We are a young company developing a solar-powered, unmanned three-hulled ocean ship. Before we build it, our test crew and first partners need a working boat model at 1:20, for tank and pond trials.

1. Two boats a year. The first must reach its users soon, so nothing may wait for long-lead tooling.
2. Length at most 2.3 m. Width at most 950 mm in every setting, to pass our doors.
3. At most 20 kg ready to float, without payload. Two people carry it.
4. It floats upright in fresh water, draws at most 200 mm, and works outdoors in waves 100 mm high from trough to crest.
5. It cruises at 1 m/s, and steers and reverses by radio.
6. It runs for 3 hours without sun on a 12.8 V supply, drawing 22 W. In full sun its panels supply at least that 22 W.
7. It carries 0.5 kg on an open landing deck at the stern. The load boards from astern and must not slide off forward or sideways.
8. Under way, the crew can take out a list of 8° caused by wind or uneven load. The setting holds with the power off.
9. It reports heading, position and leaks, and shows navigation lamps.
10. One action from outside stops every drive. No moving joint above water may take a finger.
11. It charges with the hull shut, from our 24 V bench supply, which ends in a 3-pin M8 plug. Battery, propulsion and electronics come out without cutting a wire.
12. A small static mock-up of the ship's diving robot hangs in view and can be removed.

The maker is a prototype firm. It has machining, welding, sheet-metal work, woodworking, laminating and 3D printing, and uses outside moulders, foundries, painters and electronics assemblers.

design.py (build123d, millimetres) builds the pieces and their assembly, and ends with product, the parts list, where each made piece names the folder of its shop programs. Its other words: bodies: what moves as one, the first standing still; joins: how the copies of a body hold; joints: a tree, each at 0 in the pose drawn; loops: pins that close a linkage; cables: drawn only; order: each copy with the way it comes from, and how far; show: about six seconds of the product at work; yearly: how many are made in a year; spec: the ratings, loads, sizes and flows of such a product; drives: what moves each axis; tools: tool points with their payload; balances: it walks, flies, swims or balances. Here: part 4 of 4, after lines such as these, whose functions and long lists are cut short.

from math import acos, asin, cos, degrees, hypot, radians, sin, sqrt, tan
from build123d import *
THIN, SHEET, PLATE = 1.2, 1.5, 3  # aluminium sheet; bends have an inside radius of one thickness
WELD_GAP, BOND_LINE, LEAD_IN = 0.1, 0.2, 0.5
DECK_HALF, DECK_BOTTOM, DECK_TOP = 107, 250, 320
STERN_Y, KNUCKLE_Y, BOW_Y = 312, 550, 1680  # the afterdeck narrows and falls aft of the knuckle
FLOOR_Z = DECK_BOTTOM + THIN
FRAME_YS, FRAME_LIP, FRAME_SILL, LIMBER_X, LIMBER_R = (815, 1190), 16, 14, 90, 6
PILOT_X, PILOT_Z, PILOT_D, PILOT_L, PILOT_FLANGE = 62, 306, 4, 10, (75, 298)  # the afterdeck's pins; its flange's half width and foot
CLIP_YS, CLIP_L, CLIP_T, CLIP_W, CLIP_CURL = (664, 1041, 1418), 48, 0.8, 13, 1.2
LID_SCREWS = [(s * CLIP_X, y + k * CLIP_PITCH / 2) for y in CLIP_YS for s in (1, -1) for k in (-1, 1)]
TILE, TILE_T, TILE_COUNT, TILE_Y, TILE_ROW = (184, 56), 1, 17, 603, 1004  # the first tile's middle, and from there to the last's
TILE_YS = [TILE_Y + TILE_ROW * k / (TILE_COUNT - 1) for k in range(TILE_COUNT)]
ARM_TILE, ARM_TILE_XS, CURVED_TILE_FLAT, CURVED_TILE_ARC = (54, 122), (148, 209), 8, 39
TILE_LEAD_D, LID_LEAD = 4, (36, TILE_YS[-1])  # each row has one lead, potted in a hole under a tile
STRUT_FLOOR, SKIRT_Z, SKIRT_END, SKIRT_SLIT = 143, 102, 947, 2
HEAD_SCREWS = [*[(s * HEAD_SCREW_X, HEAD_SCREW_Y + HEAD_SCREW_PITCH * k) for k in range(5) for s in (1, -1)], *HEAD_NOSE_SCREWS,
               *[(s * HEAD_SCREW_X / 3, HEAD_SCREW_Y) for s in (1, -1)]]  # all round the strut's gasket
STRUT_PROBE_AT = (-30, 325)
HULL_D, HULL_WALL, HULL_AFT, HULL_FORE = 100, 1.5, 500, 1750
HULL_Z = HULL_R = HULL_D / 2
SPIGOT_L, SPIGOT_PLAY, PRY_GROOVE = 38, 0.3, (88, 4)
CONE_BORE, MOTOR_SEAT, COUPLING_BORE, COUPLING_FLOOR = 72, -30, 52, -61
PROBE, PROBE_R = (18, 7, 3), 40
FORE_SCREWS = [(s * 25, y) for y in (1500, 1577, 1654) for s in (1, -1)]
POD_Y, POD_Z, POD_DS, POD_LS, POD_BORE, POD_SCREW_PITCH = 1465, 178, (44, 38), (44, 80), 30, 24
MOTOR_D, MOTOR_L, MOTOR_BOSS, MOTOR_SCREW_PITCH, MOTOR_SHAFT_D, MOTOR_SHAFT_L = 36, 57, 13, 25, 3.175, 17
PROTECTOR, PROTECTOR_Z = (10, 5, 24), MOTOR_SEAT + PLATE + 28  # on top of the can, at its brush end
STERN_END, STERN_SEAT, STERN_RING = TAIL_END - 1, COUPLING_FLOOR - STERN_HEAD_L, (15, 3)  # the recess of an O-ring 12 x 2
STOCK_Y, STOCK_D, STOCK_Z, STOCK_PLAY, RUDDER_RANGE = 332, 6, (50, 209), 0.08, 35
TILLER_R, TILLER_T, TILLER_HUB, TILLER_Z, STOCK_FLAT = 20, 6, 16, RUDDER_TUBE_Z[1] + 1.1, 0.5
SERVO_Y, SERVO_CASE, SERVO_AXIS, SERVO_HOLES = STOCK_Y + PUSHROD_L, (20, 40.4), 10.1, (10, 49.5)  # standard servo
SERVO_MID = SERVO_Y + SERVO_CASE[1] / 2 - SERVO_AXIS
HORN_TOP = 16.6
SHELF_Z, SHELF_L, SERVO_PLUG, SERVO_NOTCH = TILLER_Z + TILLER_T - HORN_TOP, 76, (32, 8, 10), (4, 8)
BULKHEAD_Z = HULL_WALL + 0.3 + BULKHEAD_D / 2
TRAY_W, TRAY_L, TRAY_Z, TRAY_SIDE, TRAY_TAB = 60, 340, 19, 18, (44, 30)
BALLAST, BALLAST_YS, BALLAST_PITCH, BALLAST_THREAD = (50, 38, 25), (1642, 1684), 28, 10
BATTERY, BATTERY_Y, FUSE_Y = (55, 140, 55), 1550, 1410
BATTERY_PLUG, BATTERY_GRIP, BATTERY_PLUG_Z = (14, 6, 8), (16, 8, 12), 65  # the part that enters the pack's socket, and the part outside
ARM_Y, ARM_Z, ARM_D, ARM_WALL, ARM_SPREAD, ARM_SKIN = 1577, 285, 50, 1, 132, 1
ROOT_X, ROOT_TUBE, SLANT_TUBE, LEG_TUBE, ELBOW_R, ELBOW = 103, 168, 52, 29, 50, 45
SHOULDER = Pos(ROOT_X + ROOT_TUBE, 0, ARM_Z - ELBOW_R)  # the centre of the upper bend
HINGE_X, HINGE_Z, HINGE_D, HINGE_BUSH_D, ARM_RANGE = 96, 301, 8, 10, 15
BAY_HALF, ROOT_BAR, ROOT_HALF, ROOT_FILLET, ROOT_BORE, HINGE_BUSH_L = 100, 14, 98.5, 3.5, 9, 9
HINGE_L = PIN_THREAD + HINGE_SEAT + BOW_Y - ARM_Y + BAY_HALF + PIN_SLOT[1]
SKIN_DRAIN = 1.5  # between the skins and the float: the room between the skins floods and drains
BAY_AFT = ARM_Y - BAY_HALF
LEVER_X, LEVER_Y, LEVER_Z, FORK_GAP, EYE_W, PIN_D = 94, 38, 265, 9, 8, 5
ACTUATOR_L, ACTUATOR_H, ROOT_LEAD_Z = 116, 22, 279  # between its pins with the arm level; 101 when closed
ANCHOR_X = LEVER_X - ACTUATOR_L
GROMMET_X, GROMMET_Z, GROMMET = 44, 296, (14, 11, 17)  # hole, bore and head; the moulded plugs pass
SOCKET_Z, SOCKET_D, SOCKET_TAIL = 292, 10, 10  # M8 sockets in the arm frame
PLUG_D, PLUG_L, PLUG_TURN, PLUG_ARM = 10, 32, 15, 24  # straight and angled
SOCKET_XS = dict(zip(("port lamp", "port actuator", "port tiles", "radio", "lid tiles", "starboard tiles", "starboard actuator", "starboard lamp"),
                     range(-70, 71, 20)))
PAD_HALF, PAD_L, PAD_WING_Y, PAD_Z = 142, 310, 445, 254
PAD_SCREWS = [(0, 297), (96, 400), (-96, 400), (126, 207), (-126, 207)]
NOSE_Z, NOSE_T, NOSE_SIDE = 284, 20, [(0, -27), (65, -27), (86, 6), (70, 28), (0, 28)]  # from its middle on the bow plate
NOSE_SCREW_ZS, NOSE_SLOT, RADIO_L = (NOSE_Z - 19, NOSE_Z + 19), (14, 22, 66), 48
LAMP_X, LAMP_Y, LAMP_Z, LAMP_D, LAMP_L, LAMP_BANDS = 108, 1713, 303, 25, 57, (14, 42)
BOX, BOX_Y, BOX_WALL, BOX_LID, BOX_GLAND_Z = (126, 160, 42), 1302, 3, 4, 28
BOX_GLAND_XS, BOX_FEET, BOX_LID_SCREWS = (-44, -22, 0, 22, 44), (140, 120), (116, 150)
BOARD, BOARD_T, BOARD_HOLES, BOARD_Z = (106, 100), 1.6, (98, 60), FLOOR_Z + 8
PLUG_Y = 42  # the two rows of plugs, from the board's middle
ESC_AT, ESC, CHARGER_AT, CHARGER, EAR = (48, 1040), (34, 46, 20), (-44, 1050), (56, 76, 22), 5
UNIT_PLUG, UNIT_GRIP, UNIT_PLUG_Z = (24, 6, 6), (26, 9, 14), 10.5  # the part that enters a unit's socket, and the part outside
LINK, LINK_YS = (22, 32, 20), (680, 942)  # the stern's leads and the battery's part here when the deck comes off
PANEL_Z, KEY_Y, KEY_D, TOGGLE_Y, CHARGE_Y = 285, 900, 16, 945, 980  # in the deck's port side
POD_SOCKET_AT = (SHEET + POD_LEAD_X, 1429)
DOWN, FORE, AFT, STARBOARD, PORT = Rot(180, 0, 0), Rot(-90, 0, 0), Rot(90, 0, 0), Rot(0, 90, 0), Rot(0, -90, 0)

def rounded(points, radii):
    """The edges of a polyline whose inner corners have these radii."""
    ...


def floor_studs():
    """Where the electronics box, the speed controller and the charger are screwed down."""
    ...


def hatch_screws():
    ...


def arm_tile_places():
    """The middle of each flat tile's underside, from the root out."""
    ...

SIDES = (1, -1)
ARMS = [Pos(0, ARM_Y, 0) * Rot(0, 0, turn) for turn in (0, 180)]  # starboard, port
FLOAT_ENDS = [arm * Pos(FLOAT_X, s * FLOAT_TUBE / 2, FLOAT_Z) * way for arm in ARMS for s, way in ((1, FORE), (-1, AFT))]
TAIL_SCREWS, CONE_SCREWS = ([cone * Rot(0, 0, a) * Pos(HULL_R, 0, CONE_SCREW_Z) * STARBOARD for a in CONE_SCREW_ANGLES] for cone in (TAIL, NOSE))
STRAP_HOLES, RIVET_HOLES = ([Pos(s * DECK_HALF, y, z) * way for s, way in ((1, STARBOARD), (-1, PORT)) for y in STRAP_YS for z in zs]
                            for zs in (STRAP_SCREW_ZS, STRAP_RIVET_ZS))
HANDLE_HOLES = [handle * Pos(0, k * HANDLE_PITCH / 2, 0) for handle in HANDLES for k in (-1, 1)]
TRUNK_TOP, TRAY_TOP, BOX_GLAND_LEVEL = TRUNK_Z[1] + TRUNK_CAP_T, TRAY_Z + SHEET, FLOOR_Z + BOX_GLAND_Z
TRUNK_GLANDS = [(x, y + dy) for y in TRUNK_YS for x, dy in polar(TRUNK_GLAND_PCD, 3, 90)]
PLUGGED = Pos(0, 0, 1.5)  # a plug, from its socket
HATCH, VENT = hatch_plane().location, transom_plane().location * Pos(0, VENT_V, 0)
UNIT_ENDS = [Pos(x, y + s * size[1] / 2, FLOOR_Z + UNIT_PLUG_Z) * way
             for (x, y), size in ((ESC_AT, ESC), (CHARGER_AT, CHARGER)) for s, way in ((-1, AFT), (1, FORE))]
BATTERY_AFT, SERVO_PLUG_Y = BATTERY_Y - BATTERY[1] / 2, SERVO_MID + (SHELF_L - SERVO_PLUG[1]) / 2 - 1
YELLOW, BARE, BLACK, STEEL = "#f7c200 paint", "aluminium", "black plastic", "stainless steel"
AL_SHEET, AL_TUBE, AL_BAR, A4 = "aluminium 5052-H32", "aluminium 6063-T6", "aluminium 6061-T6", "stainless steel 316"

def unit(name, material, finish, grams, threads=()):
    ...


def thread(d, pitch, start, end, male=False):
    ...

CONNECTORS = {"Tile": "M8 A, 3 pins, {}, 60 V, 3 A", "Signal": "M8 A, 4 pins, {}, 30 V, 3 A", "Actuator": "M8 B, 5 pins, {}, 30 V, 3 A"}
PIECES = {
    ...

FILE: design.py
    "Key switch nut": unit("panel nut M16 x 1", A4, STEEL, 3, [thread(KEY_D, 1, (0, 0, 0), (0, 0, 3))]),
    "Panel switch": unit("sealed toggle switch on-off-on 5 A 36 V, IP67", A4, STEEL, 6, [thread(6, 0.75, (0, 0, 0), (0, 0, -8), True)]),
    "Panel switch nut": unit("panel nut M6 x 0.75", A4, STEEL, 0.5, [thread(6, 0.75, (0, 0, 0), (0, 0, 2))]),
}


# Joins, bodies and the order of assembly

UP, BELOW, AHEAD, ASTERN, RIGHT, LEFT = [0, 0, 1], [0, 0, -1], [0, 1, 0], [0, -1, 0], [1, 0, 0], [-1, 0, 0]
OUTBOARD, INBOARD = (RIGHT, LEFT), (LEFT, RIGHT)
SIDE_NAMES = ("starboard", "port")


def copies(name, count, first=1):
    return [f"{name}-{first + k}" for k in range(count)]


def joined(kind, host, *others):
    return [[other, host, kind] for other in others]


def put(names, way=None, travel=30, **more):
    return {"put": [names] if isinstance(names, str) else names, **({"from": way, "travel": travel} if way else {}), **more}


def group(name, way, travel, *steps, **more):
    return [{"group": name, "steps": list(steps)}, put("@" + name, way, travel, **more)]


def connectors(half):
    return [copy for use, count in zip(CONNECTORS, (3, 3, 2)) for copy in copies(f"{use} {half}", count)]


def way_of(place):
    return list(Plane(place).z_dir)


STRUT_SIDES = ["Starboard strut side-1", "Port strut side-1"]
ARM_RUN = ("Root tube", "Upper elbow", "Slant tube", "Lower elbow", "Leg tube")


def of_arm(k, name, count=1):
    return copies(name, count, count * k + 1)


def arm_copies(k):
    counts = {**dict.fromkeys((*ARM_RUN, "Float foam", "Float end", "Hinge bush", "Port plug"), 2), "Arm solar tile": 3,
              **dict.fromkeys(("Root flange", "Arm top skin", "Arm under skin", "Float tube", "Curved solar tile",
                               "Arm grommet", "Stop horn", "Lower root guard", "Upper root guard"), 1)}
    return [copy for name, count in counts.items() for copy in of_arm(k, name, count)] + [f"Clevis pin-{2 * k + 2}", f"E-clip-{2 * k + 2}"]


def arm_joins(k):
    n, runs = k + 1, zip(*[of_arm(k, name, 2) for name in ARM_RUN])
    chains = [[f"Root flange-{n}", *run, f"Float tube-{n}"] for run in runs]
    return [
        *[[a, b, "weld"] for chain in chains for a, b in zip(chain, chain[1:])],
        *[[f"Arm {side} skin-{n}", other, "weld"] for side in ("top", "under") for name in ARM_RUN[::2] for other in of_arm(k, name, 2)],
        *joined("weld", f"Root flange-{n}", f"Arm top skin-{n}", f"Arm under skin-{n}", f"Stop horn-{n}"),
        *joined("glue", f"Float tube-{n}", *of_arm(k, "Float end", 2), *of_arm(k, "Float foam", 2)),
        [f"Arm grommet-{n}", f"Root flange-{n}", "snap"], *joined("press", f"Root flange-{n}", *of_arm(k, "Hinge bush", 2)),
        *joined("glue", f"Arm top skin-{n}", *of_arm(k, "Arm solar tile", 3), f"Curved solar tile-{n}", f"Upper root guard-{n}"),
        *joined("glue", f"Root flange-{n}", f"Lower root guard-{n}", f"Upper root guard-{n}"),
        [f"Lower root guard-{n}", f"Arm under skin-{n}", "glue"],
    ]


def arm_steps(k):
    """Both ends of both tubes are seal-welded all round, and tested through the ports, before the skins hide them."""
    n, out, slant = k + 1, OUTBOARD[k], [SIDES[k], 0, -1]
    ends = [way_of(place) for place in FLOAT_ENDS[2 * k:2 * k + 2]]
    return group(f"{SIDE_NAMES[k]} arm", UP, 150,
        put(f"Float tube-{n}"),
        put(of_arm(k, "Leg tube", 2), UP), put(of_arm(k, "Lower elbow", 2), UP),
        put(of_arm(k, "Slant tube", 2), [-v for v in slant]), put(of_arm(k, "Upper elbow", 2), [-v for v in slant]),
        put(of_arm(k, "Root tube", 2), INBOARD[k]), put(f"Root flange-{n}", INBOARD[k]), put(f"Stop horn-{n}", INBOARD[k]),
        put(f"Arm under skin-{n}", path=[[0, 0, -SKIN_DRAIN + WELD_GAP], [-60 * SIDES[k], 0, -50]]), put(f"Arm top skin-{n}", [SIDES[k], 0, 1], 80),
        put([*of_arm(k, "Port plug", 2), f"Arm grommet-{n}"], INBOARD[k]), put(f"Lower root guard-{n}", BELOW), put(f"Upper root guard-{n}", UP),
        put(f"Hinge bush-{2 * k + 1}", ASTERN, 12), put(f"Hinge bush-{2 * k + 2}", AHEAD, 12),
        *[put(copy, way, 170) for name in ("Float foam", "Float end") for copy, way in zip(of_arm(k, name, 2), ends)],
        put([*of_arm(k, "Arm solar tile", 3), f"Curved solar tile-{n}"], UP))


def actuator_steps(k):
    n, s = k + 1, SIDES[k]
    return [
        put(f"Hinge pin-{n}", AHEAD, HINGE_L + 5),
        put([f"Arm actuator-{n}", f"Actuator rod-{n}"], path=[[0, 0, 19], [-25 * s, 0, 0], [0, 0, 80]]),
        put(f"Clevis pin-{2 * k + 1}", path=[[0, -22 * s, 0], [0, 0, 80]]),
        put(f"Clevis pin-{2 * k + 2}", path=[[0, -22 * s, 0], [-20 * s, 0, 0], [0, 0, 80]]),
        put(of_arm(k, "E-clip", 2), INBOARD[k], 8),
    ]


def lamp_steps(k):
    n = k + 1
    return [*group(f"{SIDE_NAMES[k]} lamp", AHEAD, 40,
        put(f"Lamp housing-{n}"), put(f"{SIDE_NAMES[k].title()} LED-1", INBOARD[k], 70), put(of_arm(k, "Lamp ring", 2), in_place="opened"),
        put(f"{SIDE_NAMES[k].title()} lamp bracket-1", INBOARD[k]), put(f"Lamp gland-{n}", INBOARD[k], 14),
        put(f"Bow can-{n}", OUTBOARD[k]), put(f"Can screw-{n}", INBOARD[k], 14)),
        put(of_arm(k, "Bracket screw", 2), AHEAD, 10)]


JOINS = [  # the welds are TIG, in a jig; the lid's frame is spot-welded, and the pilot pins are stud-welded
    *joined("weld", "Hull tube-1", *copies("Hull end ring", 2), *copies("Trunk", 2), "Tube cradle-1", "Hull spine-1", *copies("Fore strut skin", 2)),
    *[[f"{a}-{n}", f"{b}-{n}", "weld"] for a, b in (("Trunk cap", "Trunk"), ("Side tube nose", "Side tube")) for n in (1, 2)],
    *joined("weld", "Tube cradle-1", *copies("Side tube", 2)),
    ["Fore strut skin-1", "Fore strut skin-2", "weld"], ["Pod lug-1", "Bow foil-1", "weld"],
    *[join for skin in copies("Fore strut skin", 2) for join in joined("weld", skin, "Bow foil-1", "Pod lug-1", "Fore strut head-1")],
    *joined("weld", "Strut floor-1", *copies("Trunk", 2), "Rudder tube-1", "Drain boss-1", "Transom-1", *copies("Strut rib", 2)),
    [*STRUT_SIDES, "weld"], ["Transom-1", "Strut head-1", "weld"],
    *[join for side in STRUT_SIDES for join in joined(
        "weld", side, "Strut floor-1", "Transom-1", *copies("Strut rib", 2), "Servo shelf-1", "Strut head-1", "Pad bearer-1")],
    *joined("weld", "Bearer web-1", "Pad bearer-1", "Transom-1"), ["Pad bearer-1", "Transom-1", "weld"], ["Hatch lug-1", "Steering hatch-1", "weld"],
    ["Pad strip-1", "Helipad-1", "weld"],
    *joined("weld", "Deck tray-1", *copies("Deck frame", 2), "Aft frame-1", "Arm frame-1", "Gasket sill-1"),
    *joined("weld", "Arm frame-1", *copies("Hinge boss", 2), "Gasket sill-1"), *joined("weld", "Aft frame-1", *copies("Pilot pin", 2)),
    *joined("weld", "Bow plate-1", "Arm frame-1", *copies("Lower cheek", 2), *copies("Actuator lug", 4), *copies("Stop block", 2)),
    *joined("weld", "Deck lid-1", "Lid frame-1", *copies("Upper cheek", 2)),
    *arm_joins(0), *arm_joins(1),
    *joined("solder", "Pad rail-1", *copies("Rail post", 2)), ["Rudder blade-1", "Rudder stock-1", "solder"],  # silver solder
    *joined("press", "Strut head-1", *copies("Head nut", len(HEAD_SCREWS)), *copies("Hatch nut", len(hatch_screws()))),
    *joined("press", "Pad bearer-1", *copies("Bearer nut", len(PAD_SCREWS))),
    *joined("press", "Deck tray-1", *copies("Ledge nut", len(LID_SCREWS)), *copies("Side nut", len(STRAP_HOLES)),
            *copies("Handle nut", len(HANDLE_HOLES)), *copies("Floor nut", len(floor_studs())), *copies("Hanger nut", 2)),
    ["Fuse holder nut-1", "Battery tray-1", "press"], ["Spine plug-1", "Hull spine-1", "press"], ["Stern tube-1", "Hull tail cone-1", "glue"],
    *joined("press", "Stern tube-1", *copies("Shaft bush", 2), "Shaft seal-1"),
    *joined("press", "Rudder tube-1", *copies("Rudder bush", 2)),
    *joined("press", "Pushrod-1", *copies("Pushrod keeper", 2)),
    *joined("press", "Bow nose-1", *copies("Nose insert", 2)), *joined("press", "Compass pod-1", *copies("Pod insert", 2)),  # heat-set
    ["Battery plug-1", "Battery-1", "press"],  # plugged in by hand, and held by its sprung contacts
    *joined("press", "Speed controller-1", *copies("Unit plug", 2)), *joined("press", "Solar charger-1", *copies("Unit plug", 2, 3)),  # likewise
    *joined("snap", "Bow plate-1", *copies("Bow grommet", 3)),
    *[[f"E-clip-{n}", f"Clevis pin-{n}", "snap"] for n in range(1, 5)],
    *[join for host in ("Battery-1", "Battery tray-1") for join in joined("tie", host, *copies("Battery strap", 2))],  # hook and loop
    ["Servo plug-1", "Servo shelf-1", "glue"],  # its clip is bonded, the plug lifts out
    *joined("glue", "Deck tray-1", "Stern link-1", "Battery link-1"),  # likewise
    ["Leak probe-2", "Strut floor-1", "glue"], ["Motor protector-1", "Drive motor-1", "glue"],  # the protector with heat-conducting epoxy
    *joined("glue", "Deck lid-1", *copies("Deck solar tile", TILE_COUNT)),
    *joined("glue", "Strut gasket-1", "Strut head-1", *copies("Head spacer", len(HEAD_SCREWS))),
    *joined("glue", "Stern gasket-1", "Strut head-1", *copies("Hatch spacer", len(hatch_screws()))),
    *joined("glue", "Lid gasket-1", "Deck tray-1", "Aft frame-1", "Gasket sill-1", *copies("Lid spacer", len(LID_SCREWS))),
    *joined("glue", "Compass pod-1", "Compass-1", "Wide pod band-1", "Slim pod band-1", "Pod cap-1"),
    *joined("glue", "Diver frame-1", "Diver can-1", "Diver block-1"),
    ["Radio and GPS module-1", "Bow nose-1", "glue"], *[[f"{side.title()} LED-1", f"Lamp housing-{n}", "glue"] for n, side in enumerate(SIDE_NAMES, 1)],
]

ORDER = [
    put("Hull tube-1"), put("Hull end ring-1", ASTERN), put("Hull end ring-2", AHEAD), put(copies("Trunk", 2), UP), put("Hull spine-1", UP),
    *group("side tubes", UP, 60, put("Tube cradle-1"), put(copies("Side tube", 2), AHEAD, 110), put(copies("Side tube nose", 2), AHEAD)),
    put("Fore strut skin-1", RIGHT), put("Fore strut skin-2", LEFT), put("Bow foil-1", UP, 120), put("Pod lug-1", UP), put("Fore strut head-1", UP),
    put("Strut floor-1", UP), put(copies("Trunk cap", 2), UP), put("Rudder tube-1", UP, 50), put("Drain boss-1", BELOW, 10),
    put(copies("Strut rib", 2), UP),
    put(STRUT_SIDES[0], RIGHT), put(STRUT_SIDES[1], LEFT), put("Transom-1", UP, 130), put("Servo shelf-1", UP, 80),
    *group("strut head", UP, 30,
        put("Strut head-1"), put(copies("Head nut", len(HEAD_SCREWS)), BELOW), put(copies("Hatch nut", len(hatch_screws())), way_of(HATCH * DOWN))),
    *group("pad bearer", ASTERN, 150, put("Pad bearer-1"), put(copies("Bearer nut", len(PAD_SCREWS)), BELOW), put("Bearer web-1", BELOW)),
    put("Drain seal-1", BELOW, 15), put("Drain plug-1", BELOW, 15), put("Leak probe-2", path=[[0, 0, 5], [0, 15, 0], [0, 0, 130]]),
    put("Spine plug-1", ASTERN, 15), put(copies("Trunk gland", len(TRUNK_GLANDS)), UP),
    *group("stern", ASTERN, 70,
        put("Hull tail cone-1"), put("Stern O-ring-1", AHEAD, 120),
        *group("stern tube", AHEAD, 160, put("Stern tube-1"), put("Shaft bush-1", ASTERN), put("Shaft bush-2", AHEAD), put("Shaft seal-1", AHEAD)),
        put("Stern keeper-1", AHEAD, 110), put(copies("Keeper screw", 3), AHEAD, 110),
        *group("motor", AHEAD, 200,
            put("Motor plate-1"), put(["Drive motor-1", "Motor shaft-1"], AHEAD), put(copies("Motor screw with thread lock", 2), ASTERN),
            put("Coupling-1", ASTERN), put("Propeller shaft-1", ASTERN), put(copies("Set screw with thread lock", 2), RIGHT),
            put("Thrust washer-2", ASTERN, 120), put("Motor protector-1", UP)),
        put(copies("Motor plate screw", 3), AHEAD, 90),
        put("Thrust washer-1", ASTERN, 40), put("Drive dog-1", ASTERN, 40), put("Set screw with thread lock-3", RIGHT),
        put("Propeller-1", ASTERN), put("Propeller nut-1", ASTERN), put("Leak probe-1", AHEAD), put("Probe screw-1", AHEAD),
        put(copies("Hull O-ring", 2), in_place="opened")),
    *group("hull drawer", None, 0,
        put("Hull nose cone-1"), put("Relief valve-1", AHEAD, 45), *group("tray", ASTERN, 30, put("Battery tray-1"), put("Fuse holder nut-1", BELOW)),
        put(copies("Tray ear screw", 4), ASTERN), put("Hull bulkhead-1", ASTERN), put(copies("Tray screw", 2), AHEAD),
        put(copies("Ballast block", len(BALLAST_YS)), UP), put(copies("Ballast screw with thread lock", 2 * len(BALLAST_YS)), BELOW),
        put(["Battery-1", "Fuse holder-1"], UP), put("Fuse holder screw-1", UP), put(copies("Battery strap", 2), in_place="tied"),
        put("Battery plug-1", ASTERN, 10), put(copies("Hull O-ring", 2, 3), in_place="opened"),
        path=[[0, SPIGOT_L + 7, 0], [0, 0, HULL_Z - BULKHEAD_Z], [0, TRAY_L + 20, 0]]),
    *[put(copy, way_of(place), 12) for copy, place in zip(copies("Tail screw", 4) + copies("Cone screw", 4), TAIL_SCREWS + CONE_SCREWS)],
    put("Rudder O-ring-1", UP, 90), put("Rudder bush-2", UP, 90), put("Rudder bush-1", BELOW, 10),
    *group("rudder", BELOW, 110, put("Rudder stock-1"), put("Rudder blade-1", RIGHT)),
    *group("steering gear", UP, 110,
        put(["Rudder servo-1", "Servo horn-1"]), put("Pushrod-1", UP), put("Tiller-1", BELOW), put(copies("Pushrod keeper", 2), BELOW)),
    put(copies("Servo screw", 4), UP), put("Servo plug-1", UP, 80), put("Set screw with thread lock-4", ASTERN, 40),
    put("Vent-1", way_of(VENT), 15), put("Vent nut-1", path=[[7 * v for v in way_of(VENT * DOWN)], [0, 24, 22], [0, 0, 70]]),
    *group("compass pod", RIGHT, 20,
        put("Compass pod-1"), put(copies("Pod insert", 2), LEFT), put("Compass-1", RIGHT, 80),
        put("Wide pod band-1", RIGHT, 60), put("Slim pod band-1", RIGHT), put("Pod cap-1", RIGHT)),
    put(copies("Pod screw", 2), LEFT),
    put("Strut gasket-1", UP, 60), put(copies("Head spacer", len(HEAD_SCREWS)), UP),
    put("Stern gasket-1", way_of(HATCH)), put(copies("Hatch spacer", len(hatch_screws())), way_of(HATCH)),
    *group("hatch", way_of(HATCH), 30, put("Steering hatch-1"), put("Hatch lug-1", UP)),
    put(copies("Hatch screw", len(hatch_screws())), way_of(HATCH)),
    *group("deck", UP, 70,
        put("Deck tray-1"), put(copies("Ledge nut", len(LID_SCREWS)), BELOW, 5), put(copies("Floor nut", len(floor_studs())), BELOW),
        put(copies("Hanger nut", 2), UP),
        *[{"put": [copy], "turn": {"at": [0, y, DECK_BOTTOM + 30], "axis": UP, "angle": 60}, "from": UP, "travel": 80}
          for copy, y in zip(copies("Deck frame", 2), FRAME_YS)],
        *[put(of_arm(k, name, 4), path=[[-25 * s, 0, 0], [0, 0, 80]]) for name in ("Side nut", "Handle nut") for k, s in enumerate(SIDES)],
        *group("aft frame", ASTERN, 30, put("Aft frame-1"), put(copies("Pilot pin", 2), ASTERN)),
        *group("arm frame", AHEAD, 30, put("Arm frame-1"), put([*copies("Hinge boss", 2), "Gasket sill-1"], ASTERN)),
        *group("arm bay", AHEAD, 30, put("Bow plate-1"), put(copies("Actuator lug", 4), UP), put(copies("Stop block", 2), UP),
               put("Lower cheek-1", RIGHT), put("Lower cheek-2", LEFT)),
        put(copies("Bow grommet", 3), ASTERN, 10), put("Compass socket-1", UP), put("Socket nut-9", BELOW, 10),
        put(connectors("socket"), path=[[0, -30, 0], [0, 0, 80]]), put(copies("Socket nut", len(SOCKET_XS)), AHEAD, 10)),
    put(copies("Deck screw with thread lock", len(HEAD_SCREWS)), UP),
    *[put(of_arm(k, name, count), OUTBOARD[k]) for name, count in (("Side strip", 2), ("Side screw with thread lock", 4), ("Strip rivet", 4),
                                                                ("Carrying handle", 2), ("Handle screw with thread lock", 4))
      for k in (0, 1)],
    put(copies("Fore strut screw", len(FORE_SCREWS)), UP), put(copies("Fore strut nut", len(FORE_SCREWS)), BELOW, 10),
    *group("nose", AHEAD, 30, put("Bow nose-1"), put(copies("Nose insert", 2), ASTERN), put("Radio and GPS module-1", ASTERN, 70)),
    put(copies("Nose screw", 2), ASTERN),
    *[step for steps in (arm_steps, actuator_steps, lamp_steps) for k in (0, 1) for step in steps(k)],
    *group("diving robot", BELOW, 20,
        put("Diver frame-1"), put("Diver can-1", RIGHT), put("Diver block-1", UP), put("Diver plate-1", RIGHT), put(copies("Diver screw", 2), RIGHT)),
    put(copies("Hanger screw", 2), BELOW),
    *group("electronics", UP, 80,
        put("Electronics box-1"), put(copies("Box gland", 5), ASTERN), put(copies("Box gland", 5, 6), AHEAD),
        put(copies("Box gland nut", 5), AHEAD, 10), put(copies("Box gland nut", 5, 6), ASTERN, 10),
        put("Helm board-1", UP, 50), put(copies("Board screw", 4), UP), put("Box lid-1", UP), put(copies("Box lid screw", 4), UP)),
    put(["Speed controller-1", "Solar charger-1", "Stern link-1", "Battery link-1"], UP, 90), put(copies("Floor screw", len(floor_studs())), UP),
    *[put(copy, way_of(place), 10) for copy, place in zip(copies("Unit plug", 4), UNIT_ENDS)],
    put(["Stop key switch-1", "Panel switch-1", "Charge socket-1"], path=[[40, 0, 0], [0, 0, 80]]),
    put(["Key switch nut-1", "Panel switch nut-1", "Socket nut-10"], LEFT, 25), put("Charge cap-1", LEFT, 10),
    put(connectors("plug"), AHEAD, 10), put("Compass plug-1", BELOW, 10), put("Lid gasket-1", UP), put(copies("Lid spacer", len(LID_SCREWS)), UP),
    *group("lid", UP, 90,
        put("Deck lid-1"), put(["Lid frame-1", *copies("Upper cheek", 2)], BELOW), put(copies("Deck solar tile", TILE_COUNT), UP)),
    put(copies("Edge clip", 2 * len(CLIP_YS)), UP), put([*copies("Lid screw", len(LID_SCREWS)), "Bow screw with thread lock-1"], UP),
    put("Afterdeck-1", path=[[0, -PILOT_L - 1, 0], [0, 0, 70]]), put("Stern screw with thread lock-1", ASTERN, 10),
    *group("pad", ASTERN, 150, put("Helipad-1"), put("Pad strip-1", UP)), put(copies("Pad screw with thread lock", len(PAD_SCREWS)), UP),
    *group("rail", UP, 20, put("Pad rail-1"), put(copies("Rail post", 2), BELOW), put(copies("Rail foot nut", 4), BELOW)),
    put(copies("Rail nut with thread lock", 4), BELOW),
]


def arm_joints(k):
    side, s = SIDE_NAMES[k], SIDES[k]
    anchor = [s * ANCHOR_X, ARM_Y + s * LEVER_Y, LEVER_Z]
    return [
        {"name": f"{side} arm", "type": "hinge", "on": "hull", "moves": f"{side} arm", "at": [s * HINGE_X, ARM_Y, HINGE_Z],
         "axis": [0, -s, 0], "range": [-ARM_RANGE, ARM_RANGE]},
        {"name": f"{side} actuator", "type": "hinge", "on": "hull", "moves": f"{side} actuator", "at": anchor, "axis": AHEAD},
        {"name": f"{side} rod", "type": "slide", "on": f"{side} actuator", "moves": f"{side} rod", "at": anchor, "axis": OUTBOARD[k],
         "range": [-10, 10]},  # of its 30 mm stroke, the arm's stops leave this much
    ]

# Cables
#
# Rails
#   Solar    17 deck tiles and 8 arm tiles in series, 23 V 1.7 A (31 V open and cold), through the panel switch to the solar charger
#   Bench    24 V 2.5 A from the charge socket, through the panel switch's other contact, to the same input
#   Battery  12.8 V, fused 15 A at the pack, to the battery link and from there to the charger, with the pack's thermistor;
#            the pack's board cuts off at 20 A and when it is flat, and parting the link leaves the deck dead
#   Drive    from the battery link, through the stop key (20 A), to the speed controller and the helm board; 11.5 A with all stalled;
#            pulling the key cuts every drive
#   5 V      2 A from the helm board's converter, for the controller, the servo, the radio and the sensors
# Loads
#   Drive motor       3 A, 8.5 A stalled    speed controller (20 A)        two wires of 1.5 mm2 down the aft trunk, with spade terminals;
#                                                                          the protector on its can lies in the plus wire
#   Rudder servo      5 V, 1.2 A stalled    helm board J4                  three cores, by the stern link and a plug on the servo's shelf
#   Arm actuators     12 V, 1 A at 300 N    H-bridges (1.14 A), J6 and J7  five cores each, with the potentiometer's
#   Speed controller  pulse input           helm board J5                  two cores
#   Solar charger     serial port           helm board J3                  three cores
#   Leak probes       contact input         helm board J2                  two cores to the stern link; hull and strut in parallel
#   Radio and GPS     5 V, serial           helm board J8                  four cores; J8 is unplugged to load firmware by USB
#   Compass           5 V, I2C              helm board J9                  four cores, by the socket in the floor
#   Lamps             17 mA each            helm board J10                 four cores to the sockets, then two each
# Plugs on the helm board
#   VH 2 supply; XH 2 leak probes, XH 3 servo, XH 4 radio, XH 5 actuators; PH 2 speed controller, PH 3 charger, PH 4 compass, PH 5 lamps.
#   Only the two actuators' are alike, and they share one pin-out, so no lead fits where it does harm.
# No drive has a brake: the actuators' screws lock themselves. The controller ends the arms' travel by the potentiometers;
# a degree further on, each horn meets its block. The harness is made on the bench: each gland seals one round cable, whose crimped
# contacts pass it and then click into their shell. Whatever lies in the wet arm bay plugs into the arm frame, and the hull's
# leads end in the two links and the speed controller's aft plug, so that the deck lifts off without cutting a wire.

LANE_Z, HULL_LANE_Z, TERMINAL_Z, WIRE, RIBBON = BOX_GLAND_LEVEL, HULL_Z + 16, FLOOR_Z + UNIT_PLUG_Z, 3.5, 0.3
ESC_AFT, ESC_FORE, CHARGER_AFT, CHARGER_FORE = ((end * Pos(0, 0, UNIT_GRIP[2])).position.Y for end in UNIT_ENDS)
(STERN_LINK_AFT, STERN_LINK_FORE), (LINK_AFT, LINK_FORE) = ((y - LINK[1] / 2, y + LINK[1] / 2) for y in LINK_YS)
UPPER_Z, PANEL_X, POLE = FLOOR_Z + LINK[2] - 3, THIN - DECK_HALF, 5  # a link's upper row; the port wall's inside; a plug's pitch
SOCKET_BACK, PLUG_END, BOX_FORE = BAY_AFT - PLATE - SOCKET_TAIL, BAY_AFT - PLATE + PLUGGED.position.Z + PLUG_L, BOX_Y + BOX[1] / 2 + 28
SERVICE_LOOP_Y = 690  # the battery's leads double back here, so that the drawer pulls right out
PROBE_GLAND, *MOTOR_GLANDS, PLUS_GLAND, MINUS_GLAND, SENSE_GLAND = TRUNK_GLANDS


def lead(d, colour, *corners, end=None, bend=0):
    """A cable with bends of a little over three diameters. What lies in an arm rides on it."""
    edges = rounded(corners, [bend or 3.2 * d] * len(corners))
    stops = [(edge @ 0, edge % 0) for edge in edges] + [(edges[-1] @ 1, edges[-1] % 1)]
    through = [[f"{SIDE_NAMES[at.X < 0]} arm" if abs(at.X) > HINGE_X and abs(at.Y - ARM_Y) < BAY_HALF else "hull",
                [round(v, 2) for v in at], [round(v, 3) for v in way]] for at, way in stops]
    through[-1][0] = end or through[-1][0]
    return {"d": d, "finish": f"{colour} rubber", "through": through}


def from_plug(x, side):
    """Up from a plug on the helm board, and out through the aft (-1) or the forward (1) gland in line with it."""
    y = BOX_Y + side * PLUG_Y
    return [(x, y, BOARD_Z + BOARD_T), (x, y, LANE_Z), (x, BOX_Y + side * (BOX_FORE - BOX_Y), LANE_Z)]


def behind(name, length=14, shift=0):
    """The end of a cable at the dry side of a socket."""
    return [(SOCKET_XS[name] + shift, SOCKET_BACK - length, SOCKET_Z), (SOCKET_XS[name] + shift, SOCKET_BACK, SOCKET_Z)]


def ahead(name, length=14):
    """The start of a cable at its plug in the arm bay."""
    return [(SOCKET_XS[name], PLUG_END, SOCKET_Z), (SOCKET_XS[name], PLUG_END + length, SOCKET_Z)]


def link(first, second, y, z):
    """A wire between the backs of two sockets, over the cables that lie between them."""
    side = 1 if SOCKET_XS[second] > SOCKET_XS[first] else -1
    near, far = behind(first, shift=side)[1], behind(second, shift=-side)[1]
    return lead(2, "red", near, (near[0], y, z), (far[0], y, z), far)


def tile_ends(places, length):
    """Places have x along the row."""
    return [[place * Pos(s * length / 2, 0, TILE_T / 2) for s in (-1, 1)] for place in places]


def ribbons(ends):
    """Flat sleeved ribbons join neighbouring tiles on top of the skin."""
    return [lead(RIBBON, "yellow", tuple(near[1].position), tuple(far[0].position)) for near, far in zip(ends, ends[1:])]


def return_ribbon(places, width, bend=0):
    """Runs back along the row's edge, from the last tile to the one that has the lead."""
    return lead(RIBBON, "yellow", *[tuple((place * Pos(0, (width + RIBBON) / 2, TILE_T / 2)).position) for place in places], bend=bend)


def arm_cables(k):
    side, s, arm = SIDE_NAMES[k], SIDES[k], ARMS[k]
    tiles, x = [arm * place for place in arm_tile_places()], SOCKET_XS[f"{side} tiles"]
    hole, gearbox = tuple(tiles[0].position), (s * (ANCHOR_X + 20), ARM_Y + s * (LEVER_Y + 6))
    flat, bend, radius = tile_ends(tiles, ARM_TILE[0]), arm * SHOULDER, ELBOW_R + ARM_D / 2 + ARM_SKIN + TILE_T / 2
    curved = [bend * Pos(-CURVED_TILE_FLAT, 0, radius), bend * Rot(0, CURVED_TILE_ARC, 0) * Pos(0, 0, radius)]
    knee = bend * Pos(radius * tan(radians(ELBOW / 2)), 0, radius - TILE_T / 2)
    over = [(16, 1552, 304)] if s > 0 else [(-46, 1548, 303), (-24, 1575, 305), (gearbox[0], 1575, 305)]
    return [
        *ribbons([*flat[:-1], curved, flat[-1]]), return_ribbon([tiles[-1], knee, tiles[0]], ARM_TILE[1], radius),
        lead(WIRE, "black", *ahead(f"{side} tiles", 22), (x, ARM_Y, ROOT_LEAD_Z), (s * (ROOT_X + 10), ARM_Y, ROOT_LEAD_Z),
             (hole[0], ARM_Y, ROOT_LEAD_Z), hole),  # the corner in the bay is its slack
        lead(4, "black", *from_plug(s * BOX_GLAND_XS[-1], 1), *behind(f"{side} actuator")),
        lead(4, "black", *ahead(f"{side} actuator"), *over, (*gearbox, 303), (*gearbox, LEVER_Z + ACTUATOR_H / 2), end=f"{side} actuator"),
        lead(WIRE, "black", *ahead(f"{side} lamp", 8), (s * 70, 1548, 310), (s * 70, 1610, 310), (s * GROMMET_X, BOW_Y - 24, GROMMET_Z),
             (s * GROMMET_X, BOW_Y + 12, GROMMET_Z), (s * (GROMMET_X + 14), LAMP_Y, LAMP_Z), (s * (LAMP_X + LAMP_L - 11), LAMP_Y, LAMP_Z)),
    ]


def battery_lead(colour, start, lane, loop, gland, pole):
    """Aft along the hull, round the service loop, and up the forward trunk to the battery link."""
    return lead(WIRE, colour, *start, (lane, FUSE_Y - 70, HULL_LANE_Z), (lane, loop, HULL_LANE_Z), (gland[0], loop, 24), (*gland, 24),
                (*gland, TERMINAL_Z), (pole, LINK_AFT, TERMINAL_Z))


def from_pack(x):
    return [(x, BATTERY_AFT - BATTERY_GRIP[2], BATTERY_PLUG_Z), (x, BATTERY_AFT - 2 * BATTERY_GRIP[2], BATTERY_PLUG_Z)]


def to_pole(unit_at, end, pole, length=12):
    """The end of a wire at one of the five poles of a unit's plug."""
    x, way = unit_at[0] + POLE * pole, 1 if end > unit_at[1] else -1
    return [(x, end + way * length, TERMINAL_Z), (x, end, TERMINAL_Z)]


def motor_lead(s, colour, gland, end):
    """From the speed controller down the aft trunk; the dip lets the tail cone come out as far as the terminals."""
    (x, y), lane = gland, ESC_AT[0] + POLE * s
    return lead(WIRE, colour, *to_pole(ESC_AT, ESC_AFT, s, 20)[::-1], (lane, 860, 272), (lane, y - 34 - 6 * s, 272), (x, y - 34 - 6 * s, 272),
                (x, y, 272), (x, y, 16), (x, y - 30, 16), (end[0], y - 30, end[2]), end)


FUSE_TOP, MOTOR_TABS = TRAY_TOP + 30, HULL_AFT + MOTOR_SEAT + PLATE + MOTOR_L + 6
PROTECTOR_END = (HULL_AFT + PROTECTOR_Z + PROTECTOR[2], HULL_Z + (MOTOR_D + PROTECTOR[1]) / 2)
KEY_BACK, TOGGLE_BACK, CHARGE_BACK, POD_PLUG_Z = PANEL_X + 26, PANEL_X + 12, PANEL_X + SOCKET_TAIL, FLOOR_Z - PLUGGED.position.Z - PLUG_TURN
DECK_TILES = [Pos(0, y, DECK_TOP) * Rot(0, 0, 90) for y in TILE_YS]
CABLES = [
    *ribbons(tile_ends(DECK_TILES, TILE[1])), return_ribbon([DECK_TILES[0], DECK_TILES[-1]], TILE[0]), *arm_cables(0), *arm_cables(1),
    lead(WIRE, "black", *ahead("lid tiles", 8), (12, 1550, 284), (12, 1660, 284), (LID_LEAD[0], 1660, 300), (*LID_LEAD, 300),
         (*LID_LEAD, DECK_TOP)),  # the loop lets the lid rise 150 before it is unplugged
    link("port tiles", "lid tiles", 1450, 300), link("lid tiles", "starboard tiles", 1450, SOCKET_Z),
    # Solar and bench supply
    lead(2, "red", *behind("port tiles", 22, -1)[::-1], (-40, 1428, 302), (-74, 1420, 302), (-74, 1390, 296),
         (-74, TOGGLE_Y, PANEL_Z + 4), (TOGGLE_BACK, TOGGLE_Y, PANEL_Z + 4)),
    lead(2, "black", *behind("starboard tiles", 42, 1)[::-1], (38, 1408, 300), (70, 1400, 300), (70, 1380, 290), (70, 1180, 296),
         (-54, 1170, 296), *to_pole(CHARGER_AT, CHARGER_FORE, -2, 16)),
    lead(2, "red", (CHARGE_BACK, CHARGE_Y - 1.2, PANEL_Z), (-82, CHARGE_Y - 1.2, PANEL_Z), (-82, TOGGLE_Y, PANEL_Z - 4),
         (TOGGLE_BACK, TOGGLE_Y, PANEL_Z - 4)),
    lead(2, "red", (TOGGLE_BACK, TOGGLE_Y, PANEL_Z), (-54, TOGGLE_Y, PANEL_Z), *to_pole(CHARGER_AT, CHARGER_AFT, -2)),
    lead(2, "black", (CHARGE_BACK, CHARGE_Y + 1.2, PANEL_Z), (-49, CHARGE_Y + 1.2, PANEL_Z), *to_pole(CHARGER_AT, CHARGER_AFT, -1, 10)),
    # Battery and charger
    lead(WIRE, "red", from_pack(0)[0], (0, FUSE_Y + 24, BATTERY_PLUG_Z), (0, FUSE_Y + 24, FUSE_TOP)),
    battery_lead("red", [(0, FUSE_Y + 12, FUSE_TOP), (0, FUSE_Y + 12, HULL_LANE_Z)], 18, SERVICE_LOOP_Y, PLUS_GLAND, 0),
    battery_lead("black", from_pack(-5), -22, SERVICE_LOOP_Y, MINUS_GLAND, -7),
    battery_lead("grey", from_pack(5), 24, SERVICE_LOOP_Y + 12, SENSE_GLAND, 7),
    *[lead(WIRE, colour, (7 * k - 7, LINK_FORE, TERMINAL_Z), (7 * k - 7, LINK_FORE + 9 + 4 * k, TERMINAL_Z),
           *to_pole(CHARGER_AT, CHARGER_AFT, k, 17 - 4 * k)) for k, colour in enumerate(("black", "red", "grey"))],
    # Drive rail
    lead(WIRE, "red", (0, LINK_FORE, UPPER_Z), (0, LINK_FORE + 20, UPPER_Z), (-24, LINK_FORE + 20, PANEL_Z), (-40, KEY_Y + 6, PANEL_Z),
         (KEY_BACK, KEY_Y + 6, PANEL_Z)),
    lead(WIRE, "red", (KEY_BACK, KEY_Y - 6, PANEL_Z), (14, KEY_Y - 6, PANEL_Z), (14, 1040, 274), (14, ESC_FORE + 26, TERMINAL_Z),
         *to_pole(ESC_AT, ESC_FORE, -1, 26)),
    lead(WIRE, "black", (7, LINK_FORE, UPPER_Z), (7, LINK_FORE + 30, UPPER_Z), (8, 1040, TERMINAL_Z), (8, ESC_FORE + 32, TERMINAL_Z),
         *to_pole(ESC_AT, ESC_FORE, 0, 32)),
    lead(5, "red", *from_plug(0, -1), (10, 1160, 280), *to_pole(ESC_AT, ESC_FORE, 1, 44)),  # two cores, from the controller's inlet
    motor_lead(-1, "red", MOTOR_GLANDS[1], (2.5, *PROTECTOR_END)), motor_lead(1, "black", MOTOR_GLANDS[0], (-12, MOTOR_TABS, HULL_Z)),
    lead(2.5, "red", (-2.5, *PROTECTOR_END), (-2.5, 556, PROTECTOR_END[1]), (12, 556, HULL_Z), (12, MOTOR_TABS, HULL_Z)),
    # Stern
    lead(WIRE, "grey", *from_plug(-44, -1), (-44, 770, LANE_Z), (-7, 720, TERMINAL_Z), (-7, STERN_LINK_FORE, TERMINAL_Z)),
    lead(WIRE, "black", *from_plug(22, -1), (22, 1160, 292), (22, 770, 292), (7, 720, TERMINAL_Z), (7, STERN_LINK_FORE, TERMINAL_Z)),
    lead(WIRE, "grey", (0, STERN_LINK_AFT, TERMINAL_Z), (*PROBE_GLAND, TERMINAL_Z), (*PROBE_GLAND, 30), (30, 610, 30), (26, 572, 18),
         (6, 562, HULL_Z - PROBE_R), (6, HULL_AFT + SPIGOT_L + PROBE[2], HULL_Z - PROBE_R)),
    lead(WIRE, "grey", (-7, STERN_LINK_AFT, TERMINAL_Z), (-15, 630, TERMINAL_Z), (-15, 630, 222), (-32, 590, 222),
         (STRUT_PROBE_AT[0] - 6, 500, 165), (STRUT_PROBE_AT[0] - 6, STRUT_PROBE_AT[1], 165),
         (STRUT_PROBE_AT[0] - 6, STRUT_PROBE_AT[1], STRUT_FLOOR + SHEET + PROBE[2])),
    lead(WIRE, "black", (7, STERN_LINK_AFT, TERMINAL_Z), (15, 630, TERMINAL_Z), (15, 630, 222), (32, 590, 222), (40, 490, 205),
         (40, SERVO_PLUG_Y, SHELF_Z + 5), (SERVO_PLUG[0] / 2, SERVO_PLUG_Y, SHELF_Z + 5)),
    lead(WIRE, "black", (0, SERVO_MID + SERVO_CASE[1] / 2, 172), (0, SERVO_MID + 58, 172), (-34, SERVO_MID + 58, SHELF_Z + 5),
         (-34, SERVO_PLUG_Y, SHELF_Z + 5), (-SERVO_PLUG[0] / 2, SERVO_PLUG_Y, SHELF_Z + 5)),  # the servo's own three cores
    # Signals
    lead(WIRE, "grey", *from_plug(-22, -1), (-22, 1160, LANE_Z), *to_pole(CHARGER_AT, CHARGER_FORE, 2, 16)),
    lead(WIRE, "grey", *from_plug(44, -1), (58, 1160, LANE_Z), *to_pole(ESC_AT, ESC_FORE, 2, 20)),
    lead(WIRE, "black", *from_plug(0, 1), (14, 1430, 301), (SOCKET_XS["starboard lamp"] + 1, 1434, 300), behind("starboard lamp", shift=1)[1]),
    link("starboard lamp", "port lamp", 1444, 309),
    lead(4, "grey", *from_plug(-22, 1), *behind("radio")),
    lead(4, "grey", *ahead("radio"), (-16, 1580, 290), (-16, 1632, 290), (0, BOW_Y - 24, NOSE_Z), (0, BOW_Y + NOSE_SLOT[2] - RADIO_L, NOSE_Z)),
    lead(WIRE, "black", *from_plug(22, 1), (*POD_SOCKET_AT, LANE_Z), (*POD_SOCKET_AT, FLOOR_Z + SOCKET_TAIL)),
    lead(WIRE, "black", (POD_SOCKET_AT[0], POD_SOCKET_AT[1] + PLUG_ARM, POD_PLUG_Z), (POD_SOCKET_AT[0], POD_Y, POD_PLUG_Z),
         (POD_SOCKET_AT[0], POD_Y, POD_Z + POD_BORE / 2 - 2)),
]

product = {
    "name": "Solar autonomous surface vessel: trimaran boat model, 1:20",
    "yearly": 2,
    "pieces": PIECES,
    "bodies": {
        "hull": ["Hull tube-1"],
        "propeller": ["Motor shaft-1", "Coupling-1", "Propeller shaft-1", *copies("Set screw with thread lock", 3), *copies("Thrust washer", 2),
                      "Drive dog-1", "Propeller-1", "Propeller nut-1"],
        "rudder": ["Rudder stock-1", "Rudder blade-1", "Tiller-1", "Set screw with thread lock-4"],
        "servo horn": ["Servo horn-1"],
        "pushrod": ["Pushrod-1", *copies("Pushrod keeper", 2)],
        **{f"{side} arm": arm_copies(k) for k, side in enumerate(SIDE_NAMES)},
        **{f"{side} actuator": [f"Arm actuator-{k + 1}"] for k, side in enumerate(SIDE_NAMES)},
        **{f"{side} rod": [f"Actuator rod-{k + 1}"] for k, side in enumerate(SIDE_NAMES)},
    },
    "joins": JOINS,
    "joints": [
        {"name": "propeller", "type": "hinge", "on": "hull", "moves": "propeller", "at": [0, HULL_AFT + STERN_END, HULL_Z], "axis": AHEAD},
        {"name": "rudder", "type": "hinge", "on": "hull", "moves": "rudder", "at": [0, STOCK_Y, TILLER_Z], "axis": UP,
         "range": [-RUDDER_RANGE, RUDDER_RANGE]},
        {"name": "servo horn", "type": "hinge", "on": "hull", "moves": "servo horn", "at": [0, SERVO_Y, SHELF_Z + HORN_TOP], "axis": UP},
        {"name": "pushrod", "type": "hinge", "on": "servo horn", "moves": "pushrod", "at": [TILLER_R, SERVO_Y, SHELF_Z + HORN_TOP], "axis": UP},
        *arm_joints(0), *arm_joints(1),
    ],
    "loops": [
        {"between": ["pushrod", "rudder"], "at": [TILLER_R, STOCK_Y, TILLER_Z + TILLER_T / 2], "axis": UP},
        *[{"between": [f"{side} rod", f"{side} arm"], "at": [s * LEVER_X, ARM_Y + s * LEVER_Y, LEVER_Z], "axis": AHEAD}
          for side, s in zip(SIDE_NAMES, SIDES)],
    ],
    "drives": [
        {"joint": "propeller", "by": ["Drive motor-1", "Motor shaft-1"], "rated": 0.08, "peak": 0.21, "speed": 18000},
        {"joint": "rudder", "by": ["Rudder servo-1", "Servo horn-1"], "rated": 0.33, "peak": 1, "speed": 300},
        *[{"joint": f"{side} arm", "by": [f"Arm actuator-{k + 1}", f"Actuator rod-{k + 1}"], "rated": 10, "peak": 12, "speed": 9}
          for k, side in enumerate(SIDE_NAMES)],
    ],
    "tools": [{"on": "Helipad-1", "at": [0, PAD_L / 2, PAD_Z], "payload_kg": 0.5}],
    "balances": True,  # it floats upright without power, and ashore it leans on one float
    "cables": CABLES,
    "order": ORDER,
    "show": [
        {"move": {"propeller": 1440, "rudder": RUDDER_RANGE, "starboard arm": ARM_RANGE, "port arm": -ARM_RANGE}, "seconds": 2, "steady": True},
        {"move": {"propeller": 4320, "rudder": -RUDDER_RANGE, "starboard arm": -ARM_RANGE, "port arm": ARM_RANGE}, "seconds": 4, "steady": True},
        {"move": {"propeller": 5760, "rudder": 0, "starboard arm": 0, "port arm": 0}, "seconds": 2, "steady": True},
    ],
    "spec": {
        "grams": 16000,  # an estimate, from the water that the hull, the struts and the half-immersed floats displace
        "size": [2082, 791, 324],
        "volts": 12.8, "watts": 22, "run_hours": 3, "use": "outdoor, wet",
    },
}
